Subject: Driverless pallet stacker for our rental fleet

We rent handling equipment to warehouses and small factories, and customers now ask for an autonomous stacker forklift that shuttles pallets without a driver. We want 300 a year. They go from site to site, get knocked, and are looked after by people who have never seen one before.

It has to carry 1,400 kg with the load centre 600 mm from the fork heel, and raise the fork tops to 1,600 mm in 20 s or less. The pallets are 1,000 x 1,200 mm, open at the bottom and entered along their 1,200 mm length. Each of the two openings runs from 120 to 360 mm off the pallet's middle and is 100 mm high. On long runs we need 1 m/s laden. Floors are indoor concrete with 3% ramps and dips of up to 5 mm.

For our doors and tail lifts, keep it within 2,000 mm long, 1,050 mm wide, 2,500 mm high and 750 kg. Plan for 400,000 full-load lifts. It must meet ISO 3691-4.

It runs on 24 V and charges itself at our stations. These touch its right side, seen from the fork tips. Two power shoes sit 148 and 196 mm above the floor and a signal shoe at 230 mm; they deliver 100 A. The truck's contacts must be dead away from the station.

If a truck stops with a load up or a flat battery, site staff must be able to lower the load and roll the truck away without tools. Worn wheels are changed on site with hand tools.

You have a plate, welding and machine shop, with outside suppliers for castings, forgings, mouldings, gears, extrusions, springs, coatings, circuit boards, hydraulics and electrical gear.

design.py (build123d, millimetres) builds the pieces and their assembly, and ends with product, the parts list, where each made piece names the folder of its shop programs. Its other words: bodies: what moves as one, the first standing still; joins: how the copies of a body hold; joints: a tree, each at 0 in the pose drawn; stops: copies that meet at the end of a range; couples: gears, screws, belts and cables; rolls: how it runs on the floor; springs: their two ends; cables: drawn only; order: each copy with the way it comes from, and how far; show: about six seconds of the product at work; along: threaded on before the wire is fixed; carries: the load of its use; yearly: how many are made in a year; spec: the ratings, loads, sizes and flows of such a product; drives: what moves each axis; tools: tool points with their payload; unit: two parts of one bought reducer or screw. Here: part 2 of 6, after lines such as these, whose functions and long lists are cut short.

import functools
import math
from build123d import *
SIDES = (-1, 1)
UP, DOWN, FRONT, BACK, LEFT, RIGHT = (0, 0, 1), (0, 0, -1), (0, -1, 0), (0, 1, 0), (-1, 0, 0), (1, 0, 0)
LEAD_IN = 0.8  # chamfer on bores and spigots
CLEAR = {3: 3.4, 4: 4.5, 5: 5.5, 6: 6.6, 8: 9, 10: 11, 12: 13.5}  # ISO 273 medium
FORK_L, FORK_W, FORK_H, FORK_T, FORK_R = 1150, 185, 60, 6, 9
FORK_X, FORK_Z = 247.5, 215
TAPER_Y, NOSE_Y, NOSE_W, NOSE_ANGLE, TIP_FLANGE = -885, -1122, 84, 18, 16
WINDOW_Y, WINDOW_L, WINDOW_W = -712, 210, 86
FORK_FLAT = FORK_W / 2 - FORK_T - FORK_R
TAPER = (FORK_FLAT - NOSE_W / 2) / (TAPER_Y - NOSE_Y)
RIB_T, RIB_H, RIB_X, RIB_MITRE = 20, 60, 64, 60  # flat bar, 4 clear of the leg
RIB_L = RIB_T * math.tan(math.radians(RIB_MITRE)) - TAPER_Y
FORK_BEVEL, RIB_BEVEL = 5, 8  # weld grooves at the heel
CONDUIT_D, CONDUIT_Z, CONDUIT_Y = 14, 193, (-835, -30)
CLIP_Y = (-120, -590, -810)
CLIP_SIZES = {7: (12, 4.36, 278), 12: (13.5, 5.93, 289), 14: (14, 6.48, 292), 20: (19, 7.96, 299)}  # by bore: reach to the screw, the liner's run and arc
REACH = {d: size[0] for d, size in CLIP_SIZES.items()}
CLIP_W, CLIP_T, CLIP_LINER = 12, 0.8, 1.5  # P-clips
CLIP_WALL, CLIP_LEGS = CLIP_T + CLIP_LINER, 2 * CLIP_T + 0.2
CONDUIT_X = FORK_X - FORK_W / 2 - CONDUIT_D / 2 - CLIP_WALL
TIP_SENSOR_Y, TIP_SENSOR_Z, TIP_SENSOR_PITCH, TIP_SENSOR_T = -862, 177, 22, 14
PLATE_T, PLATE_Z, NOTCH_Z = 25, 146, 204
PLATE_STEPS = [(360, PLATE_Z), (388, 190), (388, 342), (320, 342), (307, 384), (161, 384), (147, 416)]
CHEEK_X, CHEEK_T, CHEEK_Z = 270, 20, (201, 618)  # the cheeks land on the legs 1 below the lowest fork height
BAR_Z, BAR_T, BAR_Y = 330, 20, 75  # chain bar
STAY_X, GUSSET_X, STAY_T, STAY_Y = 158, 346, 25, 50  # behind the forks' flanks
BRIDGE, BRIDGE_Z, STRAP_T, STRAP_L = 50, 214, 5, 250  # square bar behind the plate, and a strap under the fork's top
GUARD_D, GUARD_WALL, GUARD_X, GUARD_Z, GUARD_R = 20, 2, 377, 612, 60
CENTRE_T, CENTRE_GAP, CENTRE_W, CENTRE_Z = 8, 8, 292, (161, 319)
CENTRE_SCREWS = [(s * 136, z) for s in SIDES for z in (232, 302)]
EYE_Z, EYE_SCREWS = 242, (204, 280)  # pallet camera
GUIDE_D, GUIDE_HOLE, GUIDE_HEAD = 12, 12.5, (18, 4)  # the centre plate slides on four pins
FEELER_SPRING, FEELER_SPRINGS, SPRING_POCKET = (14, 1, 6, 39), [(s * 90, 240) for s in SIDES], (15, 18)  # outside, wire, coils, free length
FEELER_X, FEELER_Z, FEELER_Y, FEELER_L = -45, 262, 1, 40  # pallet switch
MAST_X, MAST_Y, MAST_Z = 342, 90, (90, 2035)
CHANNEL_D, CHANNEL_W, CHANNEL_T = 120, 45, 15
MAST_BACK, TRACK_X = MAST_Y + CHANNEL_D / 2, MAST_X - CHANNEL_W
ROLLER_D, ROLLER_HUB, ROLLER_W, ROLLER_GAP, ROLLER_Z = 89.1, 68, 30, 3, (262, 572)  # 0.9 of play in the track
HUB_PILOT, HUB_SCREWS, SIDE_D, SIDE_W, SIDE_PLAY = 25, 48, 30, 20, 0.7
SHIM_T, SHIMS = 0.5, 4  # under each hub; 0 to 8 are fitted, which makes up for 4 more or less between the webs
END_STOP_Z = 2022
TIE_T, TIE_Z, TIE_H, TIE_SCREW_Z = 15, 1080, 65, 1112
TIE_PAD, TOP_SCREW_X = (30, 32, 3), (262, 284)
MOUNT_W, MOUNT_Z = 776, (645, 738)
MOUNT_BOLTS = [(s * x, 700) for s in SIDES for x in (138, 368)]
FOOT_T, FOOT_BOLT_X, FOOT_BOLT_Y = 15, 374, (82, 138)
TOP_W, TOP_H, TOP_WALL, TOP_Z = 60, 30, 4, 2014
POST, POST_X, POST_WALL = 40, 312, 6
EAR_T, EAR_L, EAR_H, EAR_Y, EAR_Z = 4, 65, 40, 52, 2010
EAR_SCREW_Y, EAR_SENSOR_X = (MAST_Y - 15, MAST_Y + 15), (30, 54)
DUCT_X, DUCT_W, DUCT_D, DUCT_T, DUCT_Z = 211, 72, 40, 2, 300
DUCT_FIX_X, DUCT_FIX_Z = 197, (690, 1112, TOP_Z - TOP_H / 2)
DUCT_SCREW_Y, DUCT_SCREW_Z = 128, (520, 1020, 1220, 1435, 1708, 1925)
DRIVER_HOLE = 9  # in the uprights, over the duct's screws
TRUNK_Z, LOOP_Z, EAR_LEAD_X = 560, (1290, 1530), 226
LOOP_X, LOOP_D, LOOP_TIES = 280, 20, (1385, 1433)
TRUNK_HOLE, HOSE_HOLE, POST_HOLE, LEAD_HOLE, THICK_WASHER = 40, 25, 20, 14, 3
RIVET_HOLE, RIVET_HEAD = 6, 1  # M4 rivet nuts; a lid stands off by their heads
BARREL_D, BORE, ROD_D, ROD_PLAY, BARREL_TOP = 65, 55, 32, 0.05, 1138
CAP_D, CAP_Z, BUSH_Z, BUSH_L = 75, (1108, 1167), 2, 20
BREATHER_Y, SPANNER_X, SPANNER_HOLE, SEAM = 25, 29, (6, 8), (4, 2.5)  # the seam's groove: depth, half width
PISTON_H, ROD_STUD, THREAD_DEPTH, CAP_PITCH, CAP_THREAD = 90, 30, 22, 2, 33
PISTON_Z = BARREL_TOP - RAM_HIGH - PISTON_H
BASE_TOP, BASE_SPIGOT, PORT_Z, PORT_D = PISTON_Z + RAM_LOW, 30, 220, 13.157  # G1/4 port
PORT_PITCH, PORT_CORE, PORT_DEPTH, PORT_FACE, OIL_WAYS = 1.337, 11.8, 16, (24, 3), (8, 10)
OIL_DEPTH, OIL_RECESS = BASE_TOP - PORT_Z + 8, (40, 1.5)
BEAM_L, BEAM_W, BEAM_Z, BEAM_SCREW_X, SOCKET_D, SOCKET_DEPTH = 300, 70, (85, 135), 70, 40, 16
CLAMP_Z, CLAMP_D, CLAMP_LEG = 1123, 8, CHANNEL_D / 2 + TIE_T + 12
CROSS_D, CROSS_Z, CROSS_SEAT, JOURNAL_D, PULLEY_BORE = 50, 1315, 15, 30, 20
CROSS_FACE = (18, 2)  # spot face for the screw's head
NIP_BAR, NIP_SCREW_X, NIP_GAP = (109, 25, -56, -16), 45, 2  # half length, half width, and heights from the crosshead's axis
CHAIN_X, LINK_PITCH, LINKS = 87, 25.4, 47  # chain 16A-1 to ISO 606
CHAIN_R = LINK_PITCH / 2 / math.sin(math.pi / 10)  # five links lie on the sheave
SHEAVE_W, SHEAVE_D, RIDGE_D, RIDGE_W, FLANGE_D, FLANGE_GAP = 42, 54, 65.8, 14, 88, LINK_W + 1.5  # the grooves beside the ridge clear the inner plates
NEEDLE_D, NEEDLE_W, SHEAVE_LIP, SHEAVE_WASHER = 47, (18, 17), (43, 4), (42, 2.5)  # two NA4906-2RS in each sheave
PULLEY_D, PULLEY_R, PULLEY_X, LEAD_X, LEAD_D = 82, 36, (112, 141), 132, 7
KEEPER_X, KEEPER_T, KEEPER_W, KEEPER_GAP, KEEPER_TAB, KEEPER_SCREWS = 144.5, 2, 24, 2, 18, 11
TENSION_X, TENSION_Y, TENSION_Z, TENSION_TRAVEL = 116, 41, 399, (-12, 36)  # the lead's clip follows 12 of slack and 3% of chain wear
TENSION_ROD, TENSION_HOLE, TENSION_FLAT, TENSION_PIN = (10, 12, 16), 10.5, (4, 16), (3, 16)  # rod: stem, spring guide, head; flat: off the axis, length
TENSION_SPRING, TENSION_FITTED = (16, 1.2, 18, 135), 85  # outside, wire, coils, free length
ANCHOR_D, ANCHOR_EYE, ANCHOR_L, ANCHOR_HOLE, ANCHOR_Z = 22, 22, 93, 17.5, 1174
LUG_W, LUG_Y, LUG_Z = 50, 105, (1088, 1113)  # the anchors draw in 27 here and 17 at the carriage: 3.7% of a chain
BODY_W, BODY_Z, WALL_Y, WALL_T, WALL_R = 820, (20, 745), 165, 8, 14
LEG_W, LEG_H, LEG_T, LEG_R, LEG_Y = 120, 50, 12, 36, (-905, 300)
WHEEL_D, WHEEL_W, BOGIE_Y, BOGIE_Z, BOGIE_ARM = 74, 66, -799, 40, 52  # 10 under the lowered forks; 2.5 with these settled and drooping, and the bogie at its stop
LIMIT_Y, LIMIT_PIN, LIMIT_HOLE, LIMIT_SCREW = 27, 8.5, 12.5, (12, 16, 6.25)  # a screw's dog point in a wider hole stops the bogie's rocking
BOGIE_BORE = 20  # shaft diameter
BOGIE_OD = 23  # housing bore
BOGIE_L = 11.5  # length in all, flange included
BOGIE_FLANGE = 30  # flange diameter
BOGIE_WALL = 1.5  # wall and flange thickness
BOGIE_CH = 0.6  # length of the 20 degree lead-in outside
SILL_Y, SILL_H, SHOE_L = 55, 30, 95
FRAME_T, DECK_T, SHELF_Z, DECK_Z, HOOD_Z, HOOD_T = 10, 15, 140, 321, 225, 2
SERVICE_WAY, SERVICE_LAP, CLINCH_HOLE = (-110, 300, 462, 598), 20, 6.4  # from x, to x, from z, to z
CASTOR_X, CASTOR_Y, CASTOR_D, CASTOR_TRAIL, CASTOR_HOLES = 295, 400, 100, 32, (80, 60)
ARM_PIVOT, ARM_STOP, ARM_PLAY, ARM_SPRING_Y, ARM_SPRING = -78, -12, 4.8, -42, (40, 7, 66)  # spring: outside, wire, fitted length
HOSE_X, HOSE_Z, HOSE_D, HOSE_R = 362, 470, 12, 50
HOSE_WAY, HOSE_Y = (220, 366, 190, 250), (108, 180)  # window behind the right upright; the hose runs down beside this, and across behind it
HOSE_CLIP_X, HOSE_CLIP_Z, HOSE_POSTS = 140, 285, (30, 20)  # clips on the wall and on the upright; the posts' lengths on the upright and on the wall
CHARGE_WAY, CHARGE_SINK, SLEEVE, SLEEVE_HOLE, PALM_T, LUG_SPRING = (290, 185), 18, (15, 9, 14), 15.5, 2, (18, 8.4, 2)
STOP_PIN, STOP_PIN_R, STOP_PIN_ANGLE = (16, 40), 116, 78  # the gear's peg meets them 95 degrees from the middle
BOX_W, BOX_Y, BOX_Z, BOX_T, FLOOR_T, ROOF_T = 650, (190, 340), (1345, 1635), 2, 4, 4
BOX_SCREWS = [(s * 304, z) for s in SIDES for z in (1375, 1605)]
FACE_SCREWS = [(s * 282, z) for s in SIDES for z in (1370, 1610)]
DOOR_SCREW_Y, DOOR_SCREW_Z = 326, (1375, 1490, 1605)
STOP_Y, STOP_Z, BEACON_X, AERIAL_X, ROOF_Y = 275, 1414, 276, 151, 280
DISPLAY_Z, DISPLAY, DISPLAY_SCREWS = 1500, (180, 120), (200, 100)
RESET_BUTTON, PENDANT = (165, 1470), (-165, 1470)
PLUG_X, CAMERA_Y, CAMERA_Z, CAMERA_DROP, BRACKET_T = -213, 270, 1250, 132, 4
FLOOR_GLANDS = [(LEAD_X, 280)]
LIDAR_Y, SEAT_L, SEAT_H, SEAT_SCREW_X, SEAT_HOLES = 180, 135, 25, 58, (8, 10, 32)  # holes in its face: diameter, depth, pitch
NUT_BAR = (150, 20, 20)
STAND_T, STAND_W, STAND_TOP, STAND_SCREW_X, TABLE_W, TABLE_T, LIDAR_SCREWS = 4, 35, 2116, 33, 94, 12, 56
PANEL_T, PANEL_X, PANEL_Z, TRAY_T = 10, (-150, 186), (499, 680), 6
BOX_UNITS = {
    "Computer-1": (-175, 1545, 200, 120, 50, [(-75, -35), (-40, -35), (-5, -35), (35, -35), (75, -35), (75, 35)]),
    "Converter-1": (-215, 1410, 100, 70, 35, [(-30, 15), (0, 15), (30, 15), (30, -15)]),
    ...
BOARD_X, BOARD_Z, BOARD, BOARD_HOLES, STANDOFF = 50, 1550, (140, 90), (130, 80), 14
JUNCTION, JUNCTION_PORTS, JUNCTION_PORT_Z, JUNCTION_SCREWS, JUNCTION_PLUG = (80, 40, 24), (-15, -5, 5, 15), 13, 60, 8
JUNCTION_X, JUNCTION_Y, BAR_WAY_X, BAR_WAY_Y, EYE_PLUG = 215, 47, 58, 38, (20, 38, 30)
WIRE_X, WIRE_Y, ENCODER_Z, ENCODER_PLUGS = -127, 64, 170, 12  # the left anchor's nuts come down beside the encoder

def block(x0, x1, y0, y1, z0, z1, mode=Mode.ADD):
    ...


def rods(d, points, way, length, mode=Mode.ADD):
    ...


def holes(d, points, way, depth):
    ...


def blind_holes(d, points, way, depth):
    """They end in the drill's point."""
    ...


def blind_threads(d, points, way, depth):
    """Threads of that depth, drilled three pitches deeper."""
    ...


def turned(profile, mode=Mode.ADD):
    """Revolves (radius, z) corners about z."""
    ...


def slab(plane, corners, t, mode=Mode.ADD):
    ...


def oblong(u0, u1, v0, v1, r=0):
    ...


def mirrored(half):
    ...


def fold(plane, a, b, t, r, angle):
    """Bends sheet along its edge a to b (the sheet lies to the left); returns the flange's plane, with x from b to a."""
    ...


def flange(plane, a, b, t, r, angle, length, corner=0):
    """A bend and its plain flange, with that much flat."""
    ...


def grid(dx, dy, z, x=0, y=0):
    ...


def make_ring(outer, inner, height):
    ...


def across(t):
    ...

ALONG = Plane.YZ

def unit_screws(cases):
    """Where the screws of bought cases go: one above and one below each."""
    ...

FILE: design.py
# ---- Mast ----


def make_upright():
    """Hot-rolled channel; its back lies on x = 0, and it stands on z = 0."""
    d, length = CHANNEL_D / 2, MAST_Z[1] - MAST_Z[0]
    with BuildPart() as upright:
        block(-CHANNEL_W, 0, -d, d, 0, length)
        block(-CHANNEL_W, -CHANNEL_T, CHANNEL_T - d, d - CHANNEL_T, 0, length, Mode.SUBTRACT)
        holes(6, [(0, y - MAST_Y, EAR_Z - MAST_Z[0]) for y in EAR_SCREW_Y], LEFT, CHANNEL_T)
        holes(10, [(0, 0, END_STOP_Z - MAST_Z[0])], LEFT, CHANNEL_T)  # this screw's head keeps the carriage from leaving the track
        holes(DRIVER_HOLE, [(0, DUCT_SCREW_Y - MAST_Y, z - MAST_Z[0]) for z in DUCT_SCREW_Z], LEFT, CHANNEL_T)
        holes(5, [(0, HOSE_Y[0] + REACH[HOSE_D] - MAST_Y, HOSE_CLIP_Z - MAST_Z[0])], LEFT, CHANNEL_T)
    return upright.part


def make_mast_foot():
    """Its heel bears on the front wall, which takes the load's thrust off the screws."""
    front = MAST_Y - CHANNEL_D / 2
    with BuildPart() as foot:
        slab(Plane.XY, [(TRACK_X, front), (MAST_X, front), (MAST_X, SILL_Y, 3), (398, SILL_Y, 10), (398, 140, 10), (370, WALL_Y, 6), (TRACK_X, WALL_Y)], FOOT_T)
        holes(CLEAR[12], [(FOOT_BOLT_X, y, 0) for y in FOOT_BOLT_Y], UP, FOOT_T)
    return foot.part


def make_mount_plate():
    with BuildPart() as plate:
        slab(across(TIE_T), mirrored([(MOUNT_W / 2, MOUNT_Z[0], 15), (MOUNT_W / 2, MOUNT_Z[1], 4)]), TIE_T)
        holes(CLEAR[12], [(x, 0, z) for x, z in MOUNT_BOLTS], BACK, TIE_T)
        holes(4, [(DUCT_FIX_X, 0, DUCT_FIX_Z[0])], BACK, TIE_T)
    return plate.part


def make_middle_tie():
    with BuildPart() as tie:
        block(-MAST_X + 6, MAST_X - 6, 0, TIE_T, 0, TIE_H)
        holes(CLEAR[8], [(s * (CAP_D + CLAMP_D) / 2, 0, CLAMP_Z - TIE_Z) for s in SIDES], BACK, TIE_T)
        holes(4, [(DUCT_FIX_X, 0, DUCT_FIX_Z[1] - TIE_Z)], BACK, TIE_T)
        holes(5, [(s * (LEAD_X - REACH[LEAD_D]), 0, TIE_SCREW_Z - TIE_Z) for s in SIDES], BACK, TIE_T)
    return tie.part


def make_tie_pad():
    """Covers the spare seat for a lead's clip. Its screw lies on the origin."""
    width, height, t = TIE_PAD
    with BuildPart() as pad:
        slab(Plane.XZ, oblong(7 - width, 7, 12 - height, 12, 3), t)
        holes(CLEAR[5], [(0, 0, 0)], FRONT, t)
    return pad.part


def make_chain_lug():
    with BuildPart() as lug:
        block(-LUG_W / 2, LUG_W / 2, LUG_Y, MAST_BACK, *LUG_Z)
        holes(ANCHOR_HOLE, [(0, MAST_Y + CHAIN_R, LUG_Z[0])], UP, LUG_Z[1] - LUG_Z[0])
    return lug.part


def make_saddle():
    """The U-bolt draws the cylinder's cap into it"""
    with BuildPart() as saddle:
        slab(Plane.XY, oblong(-28, 28, 28, CHANNEL_D / 2), 20)
        holes(CAP_D + 0.1, [(0, 0, 0)], UP, 20)
    return saddle.part


def make_top_tie():
    with BuildPart() as tie:
        with BuildSketch(ALONG):
            RectangleRounded(TOP_W, TOP_H, 5)
            RectangleRounded(TOP_W - 2 * TOP_WALL, TOP_H - 2 * TOP_WALL, 1, mode=Mode.SUBTRACT)
        extrude(amount=MAST_X - 6, both=True)
        holes(CLEAR[8], [(s * SEAT_SCREW_X, 0, TOP_H / 2) for s in SIDES], DOWN, TOP_WALL)
        holes(4, [(x, -TOP_W / 2, 0) for x in (DUCT_FIX_X, *TOP_SCREW_X)], BACK, TOP_WALL)
        holes(LEAD_HOLE, [(EAR_LEAD_X, -TOP_W / 2, 0)], BACK, TOP_WALL)
    return tie.part


def make_nut_bar():
    """Slides into the top tie and takes the lidar seat's screws. Its top lies on z = 0"""
    length, width, height = NUT_BAR
    with BuildPart() as bar:
        block(-length / 2, length / 2, -width / 2, width / 2, -height, 0)
        holes(8, [(s * SEAT_SCREW_X, 0, 0) for s in SIDES], DOWN, height)
    return bar.part


def make_box_post():
    """Holds the box off the upright"""
    with BuildPart() as post:
        with BuildSketch():
            RectangleRounded(POST, POST, POST_WALL + 1)
            RectangleRounded(POST - 2 * POST_WALL, POST - 2 * POST_WALL, 1, mode=Mode.SUBTRACT)
        extrude(amount=(BOX_Z[1] - BOX_Z[0]) / 2 - 5, both=True)
        holes(6, [(x - POST_X, POST / 2, z - sum(BOX_Z) / 2) for x, z in BOX_SCREWS if x > 0], FRONT, POST_WALL)
    return post.part


def make_ear():
    """Bracket at the mast's top corner. Its foot lies on x = 0, its face on y = 0."""
    half, plane = EAR_H / 2, across(EAR_T)
    with BuildPart() as ear:
        slab(plane, [(2 * EAR_T, -half), (EAR_L, -half, 12), (EAR_L, half, 12), (2 * EAR_T, half)], EAR_T)
        flange(plane, (2 * EAR_T, half), (2 * EAR_T, -half), EAR_T, EAR_T, -90, 60, 5)
        holes(CLEAR[6], [(0, y - EAR_Y, 0) for y in EAR_SCREW_Y], RIGHT, EAR_T)
        holes(CLEAR[4], [(x, 0, 0) for x in EAR_SENSOR_X], BACK, EAR_T)
    return ear.part


def make_duct_half(width, plane, angle, depth):
    half = width / 2 - 2 * DUCT_T
    with BuildPart() as duct:
        slab(plane, oblong(-half, half, DUCT_Z, TOP_Z), DUCT_T)
        for a, b in (((half, DUCT_Z), (half, TOP_Z)), ((-half, TOP_Z), (-half, DUCT_Z))):
            flange(plane, a, b, DUCT_T, DUCT_T, angle, depth - 2 * DUCT_T)
    return duct.part


def make_duct_tray():
    """Its back lies on y = 0."""
    with BuildPart() as tray:
        add(make_duct_half(DUCT_W - 2 * (DUCT_T + RIVET_HEAD), Plane.XZ, 90, DUCT_D - 2 * DUCT_T))
        holes(RIVET_HOLE, [(-DUCT_W, DUCT_SCREW_Y - MAST_BACK, z) for z in DUCT_SCREW_Z], RIGHT, 2 * DUCT_W)
        holes(CLEAR[4], [(DUCT_FIX_X - DUCT_X, 0, z) for z in DUCT_FIX_Z], FRONT, DUCT_T)
        holes(TRUNK_HOLE, [(0, 0, z) for z in (TRUNK_Z, *LOOP_Z)], FRONT, DUCT_T)
        holes(LEAD_HOLE, [(EAR_LEAD_X - DUCT_X, 0, DUCT_FIX_Z[2])], FRONT, DUCT_T)
    return tray.part


def make_duct_lid():
    """Its face lies on y = 0."""
    with BuildPart() as lid:
        add(make_duct_half(DUCT_W, across(DUCT_T), -90, 30))
        holes(CLEAR[4], [(-DUCT_W, DUCT_SCREW_Y - MAST_BACK + DUCT_D, z) for z in DUCT_SCREW_Z], RIGHT, 2 * DUCT_W)
    return lid.part


def make_lidar_seat():
    with BuildPart() as seat:
        block(-SEAT_L / 2, SEAT_L / 2, -25, 25, 0, SEAT_H)
        holes(CLEAR[8], [(s * SEAT_SCREW_X, 0, 0) for s in SIDES], UP, SEAT_H)
        holes(6, [(s * STAND_SCREW_X, 0, 0) for s in SIDES], UP, SEAT_H)
        blind_holes(SEAT_HOLES[0], [(k * SEAT_HOLES[2], -25, SEAT_H / 2) for k in (-1, 0, 1)], BACK, SEAT_HOLES[1])
    return seat.part


def make_lidar_flange():
    with BuildPart() as plate:
        slab(Plane.XY, oblong(-44, 44, -25, 25, 6), STAND_T)
        holes(CLEAR[6], [(s * STAND_SCREW_X, 0, 0) for s in SIDES], UP, STAND_T)
    return plate.part


def make_lidar_post():
    length = STAND_TOP - TOP_Z - SEAT_H - STAND_T
    with BuildPart() as post:
        with BuildSketch():
            RectangleRounded(STAND_W, STAND_W, 4)
            RectangleRounded(STAND_W - 6, STAND_W - 6, 1, mode=Mode.SUBTRACT)
        extrude(amount=length)
        holes(POST_HOLE, [(0, -STAND_W, length / 2)], BACK, 2 * STAND_W)
    return post.part


def make_lidar_table():
    with BuildPart() as table:
        slab(Plane.XY, oblong(-TABLE_W / 2, TABLE_W / 2, -TABLE_W / 2, TABLE_W / 2, 12), TABLE_T)
        holes(CLEAR[5], grid(LIDAR_SCREWS, LIDAR_SCREWS, 0), UP, TABLE_T)
    return table.part


# ---- Lift ----


def make_foot_beam():
    """Spreads the cylinder's load over the sill."""
    height = BEAM_Z[1] - BEAM_Z[0]
    with BuildPart() as beam:
        block(-BEAM_L / 2, BEAM_L / 2, -BEAM_W / 2, BEAM_W / 2, 0, height)
        holes(SOCKET_D, [(0, 0, height)], DOWN, SOCKET_DEPTH)
        holes(CLEAR[10], [(s * BEAM_SCREW_X, 0, 0) for s in SIDES], UP, height)
        blind_threads(4, [(WIRE_X + s * 18, 24, height) for s in SIDES], DOWN, 10)
    return beam.part


def make_cylinder_base():
    """Stands in the beam's socket at z = 0."""
    r, top, pilot, spigot = BARREL_D / 2, BASE_TOP - BEAM_Z[1], (SOCKET_D - 0.3) / 2, (BORE - 0.1) / 2
    seam = top - BASE_SPIGOT
    with BuildPart() as base:
        turned([(0, -14), (pilot - 1, -14), (pilot, -13), (pilot, 0), (r, 0), (r, seam - SEAM[1]), (r - SEAM[0], seam), (spigot, seam), (spigot, top - 1), (spigot - 1, top), (0, top)])
        holes(OIL_RECESS[0], [(0, 0, top)], DOWN, OIL_RECESS[1])  # lets the oil under the resting piston
        holes(OIL_WAYS[1], [(0, 0, top)], DOWN, OIL_DEPTH)
        for d, depth in ((OIL_WAYS[0], r), (PORT_CORE, PORT_DEPTH + 4), (PORT_D, PORT_DEPTH), PORT_FACE):
            holes(d, [(0, r, PORT_Z - BEAM_Z[1])], FRONT, depth)
    return base.part


def make_barrel():
    """Honed tube, with M65 x 2 for the cap. With the base it forms a V groove, which is welded through onto the spigot, 36 below the seal."""
    length, r, bore = BARREL_TOP - BASE_TOP + BASE_SPIGOT, BARREL_D / 2, BORE / 2
    with BuildPart() as barrel:
        turned([(bore, 0), (r - SEAM[0], 0), (r, SEAM[1]), (r, length - 1.5), (r - 1.5, length), (bore + 1, length), (bore, length - 3)])
    return barrel.part


def make_cylinder_cap():
    """Guides and wipes the rod, and stops the piston. Its inner face lies on z = 0."""
    r, low, top, step = CAP_D / 2, CAP_Z[0] - BARREL_TOP, CAP_Z[1] - BARREL_TOP, BUSH_Z + BUSH_L
    seats = [(20.5, top), (20, top - 0.5), (20, step), (18.5, step), (18, step - 0.5), (18, BUSH_Z), (16.5, BUSH_Z), (16.5, 0)]
    with BuildPart() as cap:
        turned([(BARREL_D / 2, low), (r, low), (r, top - 2), (r - 2, top), *seats, (BARREL_D / 2 + 0.5, 0), (BARREL_D / 2 + 0.5, -6), (BARREL_D / 2, -6)])
        holes(5, [(0, BREATHER_Y, 0)], UP, top)
        blind_holes(SPANNER_HOLE[0], [(s * SPANNER_X, 0, top) for s in SIDES], DOWN, SPANNER_HOLE[1])
    return cap.part


def make_piston():
    """With grooves for the U-cup and the guide band. Its length keeps band and rod bush apart at full stroke"""
    r, cup, band = (BORE - 0.3) / 2, BORE / 2 - 5, BORE / 2 - 1.5
    with BuildPart() as piston:
        turned([(0, 0), (r - 1, 0), (r, 1), (r, 5), (cup, 5), (cup, 13), (r, 13), (r, 21), (band, 21), (band, 31), (r, 31), (r, PISTON_H - 1), (r - 1, PISTON_H), (0, PISTON_H)])
        blind_threads(20, [(0, 0, PISTON_H)], DOWN, ROD_STUD + 4)
    return piston.part


def make_piston_rod():
    """Its shoulder lies on z = 0."""
    r, top = (ROD_D - ROD_PLAY) / 2, CROSS_Z - CROSS_SEAT - PISTON_Z - PISTON_H
    with BuildPart() as rod:
        turned([(0, -ROD_STUD), (8.4, -ROD_STUD), (10, 1.6 - ROD_STUD), (10, -6), (8.2, -6), (8.2, 0), (r, 0), (r, top - 3), (r - 1, top), (0, top)])
        blind_threads(10, [(0, 0, top)], DOWN, THREAD_DEPTH)
    return rod.part


def make_clamp_bolt():
    """U-bolt round the cylinder's cap, whose axis is z."""
    r, leg = (CAP_D + CLAMP_D) / 2, CLAMP_LEG
    with BuildPart() as bolt:
        with BuildLine():
            Line((-r, leg), (-r, 0))
            ThreePointArc((-r, 0), (0, -r), (r, 0))
            Line((r, 0), (r, leg))
        with BuildSketch(Plane((-r, leg, 0), z_dir=FRONT)):
            Circle(CLAMP_D / 2)
        sweep()
    return bolt.part


SHOULDER = CHAIN_X - SHEAVE_W / 2 - 0.5
NEEDLE_X = CHAIN_X - NEEDLE_W[0]
WASHER_X = CHAIN_X + NEEDLE_W[0]
CIRCLIP_X = WASHER_X + SHEAVE_WASHER[1] + 0.1


def make_crosshead():
    """Along z: a journal for each sheave's bearings, and one more for the cable pulley. The rod's seat faces -y."""
    r, journal, small, end, tip = CROSS_D / 2, (JOURNAL_D - 0.02) / 2, (PULLEY_BORE - 0.15) / 2, PULLEY_X[0] - 0.3, KEEPER_X
    groove = [(journal, CIRCLIP_X), (14.3, CIRCLIP_X), (14.3, CIRCLIP_X + 1.6), (journal, CIRCLIP_X + 1.6)]
    half = [(r, SHOULDER - 1), (r - 1, SHOULDER), (17, SHOULDER), (17, NEEDLE_X), (journal, NEEDLE_X), *groove, (journal, end - 0.8), (journal - 0.8, end)]
    with BuildPart() as head:
        turned([(0, -end), *[(x, -z) for x, z in reversed(half)], *half, (small, end), (small, tip - 0.8), (small - 0.8, tip), (0, tip)])
        holes(ROD_D, [(0, -CROSS_SEAT, 0)], FRONT, r)
        holes(CLEAR[10], [(0, -r, 0)], BACK, CROSS_D)
        holes(CROSS_FACE[0], [(0, r, 0)], FRONT, CROSS_FACE[1])
        blind_threads(4, [(0, s * KEEPER_SCREWS / 2, tip) for s in SIDES], DOWN, 10)
        blind_threads(6, [(0, -r, s * NIP_SCREW_X) for s in SIDES], BACK, 16)
    return head.part


def make_sheave_guard():
    """Fills the wedges under the sheaves, where the chains would draw a finger in. The crosshead's axis lies on y = z = 0."""
    x, y, low, high = NIP_BAR
    with BuildPart() as guard:
        block(-x, x, -y, y, low, high)
        holes(CROSS_D, [(-x, 0, 0)], RIGHT, 2 * x)
        for s in SIDES:
            holes(FLANGE_D + 2 * NIP_GAP, [(s * (SHOULDER - 1), 0, 0)], (s, 0, 0), x)
        holes(ROD_D + 2, [(0, 0, low)], UP, -low)
        holes(CLEAR[6], [(s * NIP_SCREW_X, 0, low) for s in SIDES], UP, -low)
    return guard.part


SHEAVE_SEAT = NEEDLE_D - 0.03  # P7, as the outer rings turn under the load


def make_sheave():
    """The chain's rollers ride on the hardened ridge, and the flanges reach 3 past its pins. The bearings go in from +z."""
    w, r, ridge, rim, seat, lip = SHEAVE_W / 2, SHEAVE_D / 2, RIDGE_D / 2, FLANGE_D / 2, SHEAVE_SEAT / 2, SHEAVE_LIP[0] / 2
    half = [(rim, w), (rim, FLANGE_GAP / 2), (r, FLANGE_GAP / 2), (r, RIDGE_W / 2), (ridge, RIDGE_W / 2)]
    bore = [(lip, -w), (lip, SHEAVE_LIP[1] - w), (seat, SHEAVE_LIP[1] - w), (seat, w - LEAD_IN), (seat + LEAD_IN, w)]
    with BuildPart() as sheave:
        turned([*half, *[(x, -z) for x, z in reversed(half)], *bore])
    return sheave.part


def make_cable_pulley():
    width, r, floor = PULLEY_X[1] - PULLEY_X[0], PULLEY_D / 2, PULLEY_R - LEAD_D / 2 - 0.2
    near, far = (LEAD_X - PULLEY_X[0] + s * (LEAD_D + 1) / 2 for s in SIDES)
    with BuildPart() as pulley:
        turned([(PULLEY_BORE / 2, 0), (r, 0), (r, near), (floor, near), (floor, far), (r, far), (r, width), (PULLEY_BORE / 2, width)])
    return pulley.part


def make_lead_keeper():
    """Holds the pulley on the crosshead. Its tabs shut the groove above and behind, so a slack lead stays in it."""
    half, arm = KEEPER_W / 2, PULLEY_D / 2 + KEEPER_GAP - KEEPER_T
    with BuildPart() as keeper:
        slab(Plane.XY, [(-half, -half, half), (arm, -half), (arm, half), (half, half, 6), (half, arm), (-half, arm)], KEEPER_T)
        for a, b in (((arm, -half), (arm, half)), ((half, arm), (-half, arm))):
            flange(Plane.XY, a, b, KEEPER_T, KEEPER_T, -90, KEEPER_TAB, 4)
        holes(CLEAR[4], [(0, s * KEEPER_SCREWS / 2, 0) for s in SIDES], UP, KEEPER_T)
    return keeper.part


def make_chain_anchor():
    """Its eye, at the origin, lies between the plates of the chain's end link."""
    r, end = ANCHOR_D / 2, -ANCHOR_EYE - ANCHOR_L
    with BuildPart() as anchor:
        turned([(0, end), (6.6, end), (8, end + 1.4), (8, -ANCHOR_EYE), (r, -ANCHOR_EYE), (r, 9), (r - 2, 11), (0, 11)])
        holes(8, [(-r, 0, 0)], RIGHT, ANCHOR_D)
    return anchor.part


# ---- Carriage ----


def make_carriage_plate():
    notch = [(FORK_X - LEG_W / 2 - 4, PLATE_Z), (FORK_X - LEG_W / 2 - 4, NOTCH_Z, 8), (FORK_X + LEG_W / 2 + 4, NOTCH_Z, 8), (FORK_X + LEG_W / 2 + 4, PLATE_Z)]
    with BuildPart() as plate:
        slab(across(PLATE_T), mirrored([*notch, *PLATE_STEPS]), PLATE_T)
        slab(across(PLATE_T), oblong(-26, 26, EYE_Z - 50, EYE_Z + 50, 10), PLATE_T, Mode.SUBTRACT)
        slab(across(PLATE_T), oblong(-30, 30, 312, 330, 4), PLATE_T, Mode.SUBTRACT)
        holes(GUIDE_HOLE, [(x, 0, z) for x, z in CENTRE_SCREWS], BACK, PLATE_T)
        blind_holes(SPRING_POCKET[0], [(x, 0, z) for x, z in FEELER_SPRINGS], BACK, SPRING_POCKET[1] - 0.3 * (SPRING_POCKET[0] - FEELER_SPRING[0]))
        holes(12, [(FEELER_X, 0, FEELER_Z)], BACK, PLATE_T)
        holes(10, [(s * CONDUIT_X, 0, CONDUIT_Z) for s in SIDES], BACK, PLATE_T)
    return plate.part


FORK_TOP, FLANK_H = Plane.XY.offset(-FORK_T), FORK_H - FORK_T - FORK_R


def make_fork():
    """A channel, folded from one plate. The heel lies on y = 0 and is bevelled for a weld right through, with a fillet of 8 whose toe is ground; the top lies on z = 0."""
    with BuildPart() as fork:
        slab(FORK_TOP, oblong(-FORK_FLAT, FORK_FLAT, TAPER_Y, 0), FORK_T)
        flange(FORK_TOP, (FORK_FLAT, TAPER_Y), (FORK_FLAT, 0), FORK_T, FORK_R, -90, FLANK_H)
        flange(FORK_TOP, (-FORK_FLAT, 0), (-FORK_FLAT, TAPER_Y), FORK_T, FORK_R, -90, FLANK_H)
        slab(ALONG.offset(-FORK_W / 2), [(0, 0), (-FORK_BEVEL, 0), (0, -FORK_BEVEL)], FORK_W, Mode.SUBTRACT)
        slab(FORK_TOP, oblong(-WINDOW_W / 2, WINDOW_W / 2, WINDOW_Y - WINDOW_L / 2, WINDOW_Y + WINDOW_L / 2, 22), FORK_T, Mode.SUBTRACT)
        holes(5, [(-FORK_W, y, CONDUIT_Z - REACH[CONDUIT_D] - FORK_Z) for y in CLIP_Y], RIGHT, 2 * FORK_W)
        holes(4, [(-FORK_W, TIP_SENSOR_Y + s * TIP_SENSOR_PITCH / 2, TIP_SENSOR_Z - FORK_Z) for s in SIDES], RIGHT, 2 * FORK_W)
    return fork.part


def make_fork_tip():
    """The tapered end. Top and flanks are butt-welded to the fork's from both sides, and ground flush."""
    tip, nose, reach = NOSE_W / 2, math.radians(NOSE_ANGLE), FORK_R * TAPER
    with BuildPart() as part:
        slab(FORK_TOP, mirrored([(tip, NOSE_Y), (FORK_FLAT, TAPER_Y)]), FORK_T)
        for s in SIDES:
            a, b = Vector(s * tip, NOSE_Y), Vector(s * FORK_FLAT, TAPER_Y)
            a += (b - a).normalized() * 3
            front = (b - a).length * (s > 0)
            rear = (b - a).length - front - s * reach  # the flank reaches back to the fork's
            slab(fold(FORK_TOP, *[(p.X, p.Y) for p in (a, b)][::s], FORK_T, FORK_R, -90), [(rear, 0), (front, 0), (front, TIP_FLANGE), (rear, FLANK_H)], FORK_T)
        tongue = round((FORK_L + NOSE_Y - (FORK_R + FORK_T) * math.sin(nose)) / math.cos(nose))
        flange(FORK_TOP, (3 - tip, NOSE_Y), (tip - 3, NOSE_Y), FORK_T, FORK_R, -NOSE_ANGLE, tongue, 8)
    return part.part


def make_fork_rib():
    """Welded under the fork's top and to its flank; the chamfer clears the bend, and the mitre runs on into the tip. Its heel is welded through from both sides before the fork goes on"""
    heel = [(RIB_T, -RIB_BEVEL), (RIB_T - RIB_BEVEL, 0), (RIB_BEVEL, 0), (0, -RIB_BEVEL)]
    with BuildPart() as rib:
        slab(Plane.XY.offset(-RIB_H / 2), [*heel, (0, -RIB_L), (RIB_T, TAPER_Y)], RIB_H)
        for s in SIDES:
            slab(Plane.XZ, [(RIB_T, s * RIB_H / 2), (RIB_T - RIB_BEVEL, s * RIB_H / 2), (RIB_T, s * (RIB_H / 2 - RIB_BEVEL))], RIB_L, Mode.SUBTRACT)
    return rib.part


def make_cheek():
    """Carries two mast rollers, each on a pilot and two screws."""
    (z0, z1), back = CHEEK_Z, MAST_Y + 42
    with BuildPart() as cheek:
        slab(ALONG, [(PLATE_T, z0), (back, z0, 30), (back, z1, 30), (MAST_Y - 42, z1, 30), (PLATE_T, PLATE_STEPS[4][1])], CHEEK_T)
        holes(HUB_PILOT, [(0, MAST_Y, z) for z in ROLLER_Z], RIGHT, CHEEK_T)
        holes(CLEAR[10], [(0, MAST_Y, z + s * HUB_SCREWS / 2) for z in ROLLER_Z for s in SIDES], RIGHT, CHEEK_T)
    return cheek.part


def make_roller_shim():
    """Between cheek and hub: as many are fitted as leave 1 to 1.5 of side play at the mast's tightest place."""
    with BuildPart() as shim:
        add(make_ring(ROLLER_HUB, HUB_PILOT + 0.5, SHIM_T))
        holes(CLEAR[10], [(0, s * HUB_SCREWS / 2, 0) for s in SIDES], UP, SHIM_T)
    return shim.part


def make_chain_bar():
    """The chains lift the carriage by it."""
    with BuildPart() as bar:
        slab(Plane.XY, mirrored([(CHEEK_X, PLATE_T), (CHEEK_X, BAR_Y), (55, BAR_Y, 6), (32, 41, 10)]), BAR_T)
        holes(ANCHOR_HOLE, [(s * CHAIN_X, MAST_Y - CHAIN_R, 0) for s in SIDES], UP, BAR_T)
        holes(LEAD_HOLE, [(s * BAR_WAY_X, BAR_WAY_Y, 0) for s in SIDES], UP, BAR_T)
        holes(TENSION_HOLE, [(TENSION_X, TENSION_Y, 0)], UP, BAR_T)
        holes(4, [(JUNCTION_X + s * JUNCTION_SCREWS / 2, JUNCTION_Y, 0) for s in SIDES], UP, BAR_T)
        holes(6, [(WIRE_X, WIRE_Y, 0)], UP, BAR_T)
    return bar.part


def make_stay():
    """Backs the plate at the fork's inner flank"""
    with BuildPart() as stay:
        slab(ALONG, [(PLATE_T, PLATE_Z), (STAY_Y, PLATE_Z), (STAY_Y, FORK_Z, 20), (BAR_Y, FORK_Z + 25, 20), (BAR_Y, BAR_Z), (PLATE_T, BAR_Z)], STAY_T)
    return stay.part


def make_heel_gusset():
    """Backs the plate at the fork's outer flank, outside the upright, and clears the mast's foot"""
    low = PLATE_Z + 18
    with BuildPart() as gusset:
        slab(ALONG, [(PLATE_T, low), (STAY_Y, low), (STAY_Y, FORK_Z, 20), (BAR_Y, FORK_Z + 25, 20), (BAR_Y, BAR_Z - 35, 20), (PLATE_T + 15, BAR_Z), (PLATE_T, BAR_Z)], STAY_T)
    return gusset.part


def make_heel_bridge():
    """Ties stay and cheek together over the leg's notch, so that the plate doesn't give there"""
    with BuildPart() as bridge:
        block(0, CHEEK_X - STAY_X - STAY_T, PLATE_T, PLATE_T + BRIDGE, BRIDGE_Z, BRIDGE_Z + BRIDGE)
    return bridge.part


def make_heel_strap():
    """Doubles the fork's top between the ribs."""
    with BuildPart() as strap:
        slab(Plane.XY, oblong(-RIB_X, RIB_X, -STRAP_L, 0), STRAP_T)
    return strap.part

TENSION_SEAT, TENSION_PIN_Z = BAR_Z - TENSION_FITTED, BAR_Z + BAR_T - TENSION_TRAVEL[0] + TENSION_PIN[0] / 2


def make_tension_rod():
    """Slides in the chain bar and pulls the lead down by its clip. The spring's seat lies on z = 0."""
    (stem, guide, head), (flat, length), clip = (d / 2 for d in TENSION_ROD), TENSION_FLAT, TENSION_Z - TENSION_SEAT
    shoulder, top = TENSION_FITTED - TENSION_TRAVEL[1], clip + length / 2
    with BuildPart() as rod:
        turned([(0, -3), (head, -3), (head, 0), (guide, 0), (guide, shoulder), (stem, shoulder), (stem, top - LEAD_IN), (stem - LEAD_IN, top), (0, top)])
        block(-stem, stem, flat, stem, top - length, top, Mode.SUBTRACT)
        holes(5, [(0, stem, clip)], FRONT, 2 * stem)
        holes(TENSION_PIN[0], [(0, stem, TENSION_PIN_Z - TENSION_SEAT)], FRONT, 2 * stem)
    return rod.part


def make_lead_spring():
    """Presses with 16 N: 12 with the chains slack, 28 with them worn out"""
    outer, wire, *_ = TENSION_SPRING
    return make_ring(outer, outer - 2 * wire, TENSION_FITTED)


def make_guard():
    """Stands on z = 0."""
    height = GUARD_Z - PLATE_STEPS[2][1]
    with BuildPart() as guard:
        with BuildLine(Plane.XZ):
            FilletPolyline((-GUARD_X, 0), (-GUARD_X, height), (GUARD_X, height), (GUARD_X, 0), radius=GUARD_R)
        with BuildSketch(Plane((-GUARD_X, 0, 0))):
            Circle(GUARD_D / 2)
            Circle(GUARD_D / 2 - GUARD_WALL, mode=Mode.SUBTRACT)
        sweep()
    return guard.part


def make_centre_plate():
    """The pallet pushes it back against two springs, until it covers the pallet switch; the camera looks through it."""
    half, (z0, z1) = CENTRE_W / 2, CENTRE_Z
    with BuildPart() as plate:
        slab(across(CENTRE_T), mirrored([(half - 14, z0, 4), (half - 14, 205), (half, 218), (half, z1, 6)]), CENTRE_T)
        slab(across(CENTRE_T), oblong(-14, 14, EYE_Z - 27, EYE_Z + 27, 10), CENTRE_T, Mode.SUBTRACT)
        holes(CLEAR[6], [(x, 0, z) for x, z in CENTRE_SCREWS], BACK, CENTRE_T)
        holes(CLEAR[4], [(0, 0, z) for z in EYE_SCREWS], BACK, CENTRE_T)
    return plate.part


def make_centre_spacer():
    """Screwed to the centre plate at z = 0, it slides in the carriage plate."""
    r, length, (head, high) = GUIDE_D / 2, CENTRE_GAP + PLATE_T, GUIDE_HEAD
    with BuildPart() as pin:
        turned([(0, 0), (r - 0.5, 0), (r, 0.5), (r, length), (head / 2, length), (head / 2, length + high), (0, length + high)])
        blind_threads(6, [(0, 0, 0)], UP, 15)
    return pin.part


FEELER_FITTED = CENTRE_GAP + SPRING_POCKET[1]


def make_centre_spring():
    """Presses with 10 N, and with 16 when the pallet is home"""
    outer, wire, *_ = FEELER_SPRING
    return make_ring(outer, outer - 2 * wire, FEELER_FITTED)


def make_conduit():
    return make_ring(CONDUIT_D, CONDUIT_D - 3, CONDUIT_Y[1] - CONDUIT_Y[0])


# ---- Electronics box: front face on y = 0, heights as on the truck ----

SHELL_Z, BOX_D = (BOX_Z[0] + FLOOR_T, BOX_Z[1] - ROOF_T), BOX_Y[1] - BOX_Y[0]


def make_box_shell():
    half, (z0, z1), plane = BOX_W / 2 - 2 * BOX_T, SHELL_Z, across(BOX_T)
    with BuildPart() as shell:
        slab(plane, oblong(-half, half, z0, z1), BOX_T)
        for a, b in (((half, z0), (half, z1)), ((-half, z1), (-half, z0))):
            flange(plane, a, b, BOX_T, BOX_T, -90, BOX_D - 3 * BOX_T)
        holes(CLEAR[6], [(x, 0, z) for x, z in BOX_SCREWS], BACK, BOX_T)
        holes(CLEAR[4], [(x, 0, z) for x, z in FACE_SCREWS], BACK, BOX_T)
        holes(TRUNK_HOLE, [(DUCT_X, 0, LOOP_Z[1])], BACK, BOX_T)
        holes(22.3, [(-BOX_W, STOP_Y - BOX_Y[0], STOP_Z)], RIGHT, 2 * BOX_W)
        holes(RIVET_HOLE, [(-BOX_W, DOOR_SCREW_Y - BOX_Y[0], z) for z in DOOR_SCREW_Z], RIGHT, 2 * BOX_W)
    return shell.part


def make_box_floor():
    with BuildPart() as floor:
        slab(Plane.XY, oblong(-BOX_W / 2, BOX_W / 2, 0, BOX_D + BOX_T, 4), FLOOR_T)
        holes(8.2, [(PLUG_X, ROOF_Y - BOX_Y[0], 0)], UP, FLOOR_T)
        holes(12.2, [(x, y - BOX_Y[0], 0) for x, y in FLOOR_GLANDS], UP, FLOOR_T)
        holes(4, [(s * 18, CAMERA_Y - 22 - BOX_Y[0], 0) for s in SIDES], UP, FLOOR_T)
        with BuildSketch():  # lets air in and the sounder's voice out
            with Locations((225, 85)):
                with GridLocations(12, 1, 7, 1):
                    SlotOverall(60, 4, rotation=90)
        extrude(amount=FLOOR_T, mode=Mode.SUBTRACT)
    return floor.part


def make_box_roof():
    with BuildPart() as roof:
        slab(Plane.XY, oblong(-BOX_W / 2 - 3, BOX_W / 2 + 3, -15, BOX_D + 8, 5), ROOF_T)
        holes(CLEAR[10], [(s * BEACON_X, ROOF_Y - BOX_Y[0], 0) for s in SIDES], UP, ROOF_T)
        holes(CLEAR[8], [(s * AERIAL_X, ROOF_Y - BOX_Y[0], 0) for s in SIDES], UP, ROOF_T)
    return roof.part


def make_box_door():
    """Its outer face lies on y = 0"""
    half, z0, z1 = BOX_W / 2 + RIVET_HEAD - BOX_T, SHELL_Z[0] + 0.5, SHELL_Z[1] - 0.5
    with BuildPart() as door:
        slab(Plane.XZ, oblong(-half, half, z0, z1), BOX_T)
        for a, b in (((half, z0), (half, z1)), ((-half, z1), (-half, z0))):
            flange(Plane.XZ, a, b, BOX_T, BOX_T, 90, 22, 4)
        slab(Plane.XZ, oblong(-DISPLAY[0] / 2 - 1, DISPLAY[0] / 2 + 1, DISPLAY_Z - DISPLAY[1] / 2 - 1, DISPLAY_Z + DISPLAY[1] / 2 + 1, 2), BOX_T, Mode.SUBTRACT)
        holes(CLEAR[4], [(x, 0, DISPLAY_Z + z) for x, z, _ in grid(*DISPLAY_SCREWS, 0)], FRONT, BOX_T)
        holes(22.3, [(RESET_BUTTON[0], 0, RESET_BUTTON[1])], FRONT, BOX_T)
        holes(16.2, [(PENDANT[0], 0, PENDANT[1])], FRONT, BOX_T)
        holes(CLEAR[4], [(-BOX_W, DOOR_SCREW_Y - BOX_Y[1] - BOX_T, z) for z in DOOR_SCREW_Z], RIGHT, 2 * BOX_W)
        with BuildSketch(Plane.XZ):
            with Locations((-210, 1585), (210, 1585)):
                with GridLocations(1, 12, 1, 4):
                    SlotOverall(110, 4)
        extrude(amount=BOX_T, mode=Mode.SUBTRACT)
    return door.part


def make_box_tray():
    """Carries the controls"""
    with BuildPart() as tray:
        slab(across(TRAY_T), oblong(-BOX_W / 2 + 12, BOX_W / 2 - 12, SHELL_Z[0] + 6, SHELL_Z[1] - 6, 5), TRAY_T)
        holes(CLEAR[6], [(x, 0, z) for x, z in BOX_SCREWS], BACK, TRAY_T)
        holes(TRUNK_HOLE, [(DUCT_X, 0, LOOP_Z[1])], BACK, TRAY_T)
        holes(4, [(x, 0, z) for x, z in unit_screws(BOX_UNITS) + FACE_SCREWS], BACK, TRAY_T)
        holes(4.2, [(x, 0, z) for x, z, _ in grid(*BOARD_HOLES, 0, BOARD_X, BOARD_Z)], BACK, TRAY_T)
    return tray.part


def make_camera_bracket():
    """Hangs from z = 0; the camera sits on its face y = 0."""
    with BuildPart() as bracket:
        slab(Plane.XZ, [(-33, -CAMERA_DROP, 4), (33, -CAMERA_DROP, 4), (33, -2 * BRACKET_T), (-33, -2 * BRACKET_T)], BRACKET_T)
        flange(Plane.XZ, (33, -2 * BRACKET_T), (-33, -2 * BRACKET_T), BRACKET_T, BRACKET_T, 90, 32, 4)
        holes(CLEAR[4], [(s * 18, -22, 0) for s in SIDES], DOWN, BRACKET_T)
        holes(CLEAR[4], [(0, 0, CAMERA_Z - BOX_Z[0] + s * 20) for s in SIDES], FRONT, BRACKET_T)
    return bracket.part


def make_stop_board():
    """The relays of the two stop channels, and the beacons' switch"""
    with BuildPart() as board:
        slab(Plane.XY, oblong(-BOARD[0] / 2, BOARD[0] / 2, -BOARD[1] / 2, BOARD[1] / 2), 1.6)
        holes(3.2, grid(*BOARD_HOLES, 0), UP, 1.6)
    return board.part


# ---- Bought parts ----

# Head diameter (across flats for hexagons), head height and key size
HEADS = {
    "ISO4762": {3: (5.5, 3, 2.5), 4: (7, 4, 3), 5: (8.5, 5, 4), 6: (10, 6, 5), 8: (13, 8, 6), 10: (16, 10, 8), 12: (18, 12, 10)},
    "ISO7380": {4: (7.6, 2.2, 2.5), 5: (9.5, 2.75, 3), 6: (10.5, 3.3, 4), 8: (14, 4.4, 5)},
    "ISO10642": {8: (17.9, 4.96, 5)},
    "ISO4017": {12: (18, 7.5, 0)},
}
NUTS = {
    **{f"ISO4032 M{d}": (d, flats, high) for d, flats, high in ((4, 7, 3.2), (6, 10, 5.2), (8, 13, 6.8), (16, 24, 14.8))},
    **{f"ISO4035 M{d}": (d, flats, high) for d, flats, high in ((8, 13, 4), (10, 16, 5), (12, 18, 6), (16, 24, 8))},
    "gland": (12, 18, 5),
    "socket": (16, 19, 3),
}


def hexagon(flats, z0, z1, mode=Mode.ADD):
    with BuildSketch(Plane.XY.offset(z0)) as shape:
        RegularPolygon(flats / 2, 6, major_radius=False)
    extrude(shape.sketch, z1 - z0, mode=mode)


@functools.cache
def make_screw(standard, d, length):
    head, high, key = HEADS[standard][d]
    r, shank = head / 2, [(0, -length), (d / 2 - 0.5, -length), (d / 2, 0.5 - length)]
    with BuildPart() as screw:
        if standard == "ISO4017":
            turned([*shank, (d / 2, 0), (0, 0)])
            hexagon(head, 0, high)
        elif standard == "ISO10642":
            turned([*shank, (d / 2, -high), (r, 0), (0, 0)])
            hexagon(key, -3, 0, Mode.SUBTRACT)
        else:
            crown = [(r, 0.9 * high), (0.9 * r, high)] if standard == "ISO4762" else [(r, 0.15 * high), (0.8 * r, 0.62 * high), (0.45 * r, high)]
            turned([*shank, (d / 2, 0), (r, 0), *crown, (0, high)])
            hexagon(key, 0.45 * high, high, Mode.SUBTRACT)
    return screw.part


@functools.cache
def make_nut(name):
    d, flats, high = NUTS[name]
    with BuildPart() as nut:
        hexagon(flats, 0, high)
        holes(d, [(0, 0, 0)], UP, high)
    return nut.part


def make_rivet_nut():
    # As it is before its neck is folded behind the sheet
    r = RIVET_HOLE / 2
    with BuildPart() as nut:
        turned([(2, -10), (r - 0.4, -10), (r, -9.6), (r, 0), (4.5, 0), (4.5, RIVET_HEAD), (2.35, RIVET_HEAD), (2.35, -5.5), (2, -5.5)])
    return nut.part


def make_clinch_nut():
    with BuildPart() as nut:
        turned([(2.5, -0.9), (CLINCH_HOLE / 2, -0.9), (CLINCH_HOLE / 2, 0), (4.35, 0), (4.35, 2), (2.5, 2)])
    return nut.part


def make_thumb_screw():
    # DIN 464 without its knurl
    with BuildPart() as screw:
        turned([(0, -10), (2, -10), (2.5, -9.5), (2.5, 0), (5, 0), (5, 7.5), (9.5, 7.5), (10, 8), (10, 11), (9.5, 11.5), (0, 11.5)])
    return screw.part


def make_clip_post(length):
    """Hexagon standoff M5; its top lies on z = 0."""
    with BuildPart() as post:
        hexagon(8, -length, 0)
        rods(5, [(0, 0, -length)], DOWN, 8)
        holes(5, [(0, 0, 0)], DOWN, 10)
    return post.part


def make_cable_tie():
    """Closed round a bundle along z, with its tail cut off."""
    r = LOOP_D / 2
    with BuildPart() as tie:
        add(make_ring(LOOP_D + 2.4, LOOP_D, 3.6))
        block(-3.2, 3.2, -r - 4.6, -r, -1.3, 4.9)
    return tie.part


def make_circlip(groove, t, width):
    """DIN 471, as it sits in its groove."""
    with BuildPart() as ring:
        with BuildSketch():
            with Locations((0, 0.2 * width)):
                Circle(groove / 2 + 0.8 * width)
            Rectangle(12, groove / 2 + 1.2 * width, align=(Align.CENTER, Align.MAX))
            Circle(groove / 2, mode=Mode.SUBTRACT)
            Rectangle(4, groove, align=(Align.CENTER, Align.MAX), mode=Mode.SUBTRACT)
            with Locations(*[(s * 4, -groove / 2 - 0.5 * width) for s in SIDES]):
                Circle(1, mode=Mode.SUBTRACT)
        extrude(amount=t)
    return ring.part


def make_spring_pin(d, length):
    with BuildPart() as pin:
        add(make_ring(d, 0.6 * d, length))
        block(0, d, -0.3, 0.3, 0, length, Mode.SUBTRACT)
    return pin.part


def make_stop_pin():
    r, length = STOP_PIN[0] / 2, STOP_PIN[1]
    with BuildPart() as pin:
        turned([(0, 0), (0.8 * r, 0), (r, 0.2 * r), (r, length - 0.2 * r), (0.8 * r, length), (0, length)])
    return pin.part


def make_limit_pin():
    """Set screw with a dog point, ISO 4028; its thread ends on z = 0."""
    d, length, dog = LIMIT_SCREW
    with BuildPart() as screw:
        rods(d, [(0, 0, 0)], UP, length - dog)
        rods(LIMIT_PIN, [(0, 0, 0)], DOWN, dog)
        hexagon(6, length - dog - 4.8, length - dog, Mode.SUBTRACT)
    return screw.part


def make_bogie_bush():
    lead = BOGIE_CH * math.tan(math.radians(20))
    with BuildPart() as bush:
        with Locations((0, 0, BOGIE_WALL - BOGIE_L)):
            Cylinder(BOGIE_OD / 2, BOGIE_L, align=(Align.CENTER, Align.CENTER, Align.MIN))
        chamfer(bush.edges().filter_by(GeomType.CIRCLE).sort_by(Axis.Z)[0], BOGIE_CH, lead, reference=bush.faces().filter_by(GeomType.CYLINDER)[0])
        Cylinder(BOGIE_FLANGE / 2, BOGIE_WALL, align=(Align.CENTER, Align.CENTER, Align.MIN))
        Cylinder(BOGIE_BORE / 2, 3 * BOGIE_L, mode=Mode.SUBTRACT)
        fillet(bush.edges().filter_by(GeomType.CIRCLE).group_by(Axis.Z)[-1].sort_by(SortBy.RADIUS)[0], 0.9 * BOGIE_WALL)  # the bend
        with Locations((0, -BOGIE_FLANGE / 2, 0)):
            Box(0.1 + 0.008 * BOGIE_OD, BOGIE_FLANGE, 3 * BOGIE_L, mode=Mode.SUBTRACT)  # the joint
    return bush.part


def make_charge_lug():
    """Its palm lies on z = 0; the lead leaves along x."""
    with BuildPart() as lug:
        slab(Plane.XY, oblong(-7, 16, -7, 7, 6.5), PALM_T)
        rods(9, [(14, 0, 4.5)], RIGHT, 13)
        holes(8.4, [(0, 0, 0)], UP, PALM_T)
        holes(7, [(27, 0, 4.5)], LEFT, 11)
    return lug.part


def make_key(width, length):
    """DIN 6885 A, along z, from x = 0 outward."""
    with BuildPart() as key:
        with BuildSketch(ALONG):
            SlotOverall(length, width, rotation=90)
        extrude(amount=width)
    return key.part


def make_clip_band(d):
    """Lies on z = 0 round a tube along y; its screw is at +x."""
    r, bend, end = d / 2 + CLIP_LINER + CLIP_T / 2, 1.5 + CLIP_T / 2, REACH[d] + 6
    middle, upper = r + CLIP_T / 2, CLIP_LEGS - CLIP_T / 2
    fall = math.degrees(math.asin((middle - upper - bend) / (r + bend)))
    x = (r + bend) * math.cos(math.radians(fall))
    with BuildPart() as band:
        with BuildLine(Plane.XZ) as path:
            Line((end, CLIP_T / 2), (0, CLIP_T / 2))
            CenterArc((0, middle), r, -90, -270 - fall)
            CenterArc((x, upper + bend), bend, 180 - fall, 90 + fall)
            Line((x, upper), (end, upper))
        with BuildSketch(Plane((end, 0, CLIP_T / 2), x_dir=BACK, z_dir=LEFT)):
            Rectangle(CLIP_W, CLIP_T)
        sweep(path=path.line)
        holes(5.3, [(REACH[d], 0, 0)], UP, 5)
        fillet(band.edges().filter_by(Axis.Z).group_by(Axis.X)[-1], 0.4 * CLIP_W)
    return band.part


def make_clip_liner(d):
    """A rubber channel that grips the band's edges."""
    _, run, arc = CLIP_SIZES[d]
    with BuildPart() as liner:
        with BuildSketch(ALONG) as channel:
            with Locations((0, (CLIP_WALL - 0.8) / 2)):
                Rectangle(CLIP_W + 2.4, CLIP_WALL + 0.8)
            with Locations((0, CLIP_T / 2)):
                Rectangle(CLIP_W + 0.1, CLIP_T + 0.1, mode=Mode.SUBTRACT)
            with Locations((0, -0.5)):
                Rectangle(CLIP_W - 4, 1.2, mode=Mode.SUBTRACT)
        extrude(amount=run)
        revolve(channel.sketch, Axis((0, 0, d / 2 + CLIP_WALL), BACK), arc)
        split(bisect_by=Plane.XY)
    return liner.part


def make_load_wheel():
    """Its seats are 0.012 under the bearings' 47."""
    r, w, seat = WHEEL_D / 2, WHEEL_W / 2, (47 - 0.012) / 2
    half = [(20, 18), (seat, 18), (seat, w), (r - 2, w), (r, w - 2)]
    with BuildPart() as wheel:
        turned([*half, *[(x, -z) for x, z in reversed(half)]])
    return wheel.part


CASTOR_H = SHELF_Z - FRAME_T
CASTOR_AXLE, ARM_SEAT = CASTOR_D / 2 - CASTOR_H, -21 - ARM_SPRING[2]


def make_castor_plate():
    """Its top lies on z = 0."""
    with BuildPart() as plate:
        slab(Plane.XY.offset(-4), oblong(-50, 50, -42.5, 42.5, 8), 4)
        holes(CLEAR[8], grid(*CASTOR_HOLES, 0), DOWN, 4)
        turned([(0, -4), (30, -4), (30, -9), (7, -9), (7, -21.2), (11, -21.2), (11, -24), (0, -24)])
    return plate.part


def make_castor_fork():
    """Swivel head with two cheeks, which carry the arm's pivot and its stop pins; the spring stands under the head."""
    low = CASTOR_AXLE - 11
    with BuildPart() as fork:
        rods(64, [(0, 0, -21)], UP, 11.9)
        block(-30.5, 30.5, -64, 0, -21, -14)
        holes(14.2, [(0, 0, -21)], UP, 11.9)
        for x in (-30.5, 26.5):
            slab(ALONG.offset(x), [(-64, -14), (8, -14), (ARM_STOP + 10, low, 9), (ARM_PIVOT - 12, low, 10), (ARM_PIVOT - 12, CASTOR_AXLE + 12)], 4)
        rods(12, [(-30.5, ARM_PIVOT, CASTOR_AXLE)], RIGHT, 61)
        rods(8, [(x, ARM_STOP, CASTOR_AXLE) for x in (-26.5, 22.5)], RIGHT, 4)
        rods(24, [(0, ARM_SPRING_Y, -21)], DOWN, 6)
    return fork.part


def make_castor_arm():
    """Two plates, joined by the spring's seat and the wheel's axle. Each has a wide hole round a stop pin."""
    with BuildPart() as arm:
        with BuildSketch(ALONG.offset(-26), ALONG.offset(22)):
            with Locations(((ARM_PIVOT + CASTOR_TRAIL) / 2, CASTOR_AXLE)):
                SlotCenterToCenter(CASTOR_TRAIL - ARM_PIVOT, 24)
        extrude(amount=4)
        block(-22, 22, ARM_SPRING_Y - 22, ARM_SPRING_Y + 22, ARM_SEAT - 5, ARM_SEAT)
        rods(24, [(0, ARM_SPRING_Y, ARM_SEAT)], UP, 6)
        rods(12, [(-26, CASTOR_TRAIL, CASTOR_AXLE)], RIGHT, 52)
        holes(12.1, [(-26, ARM_PIVOT, CASTOR_AXLE)], RIGHT, 52)
        holes(8 + ARM_PLAY, [(x, ARM_STOP, CASTOR_AXLE - ARM_PLAY / 2) for x in (-26, 22)], RIGHT, 4)
    return arm.part


def make_castor_spring():
    """Free 82, 136 N/mm: the wheel lifts off its stop at 700 N, and has given 8 at 830."""
    outer, wire, fitted = ARM_SPRING
    return make_ring(outer, outer - 2 * wire, fitted)
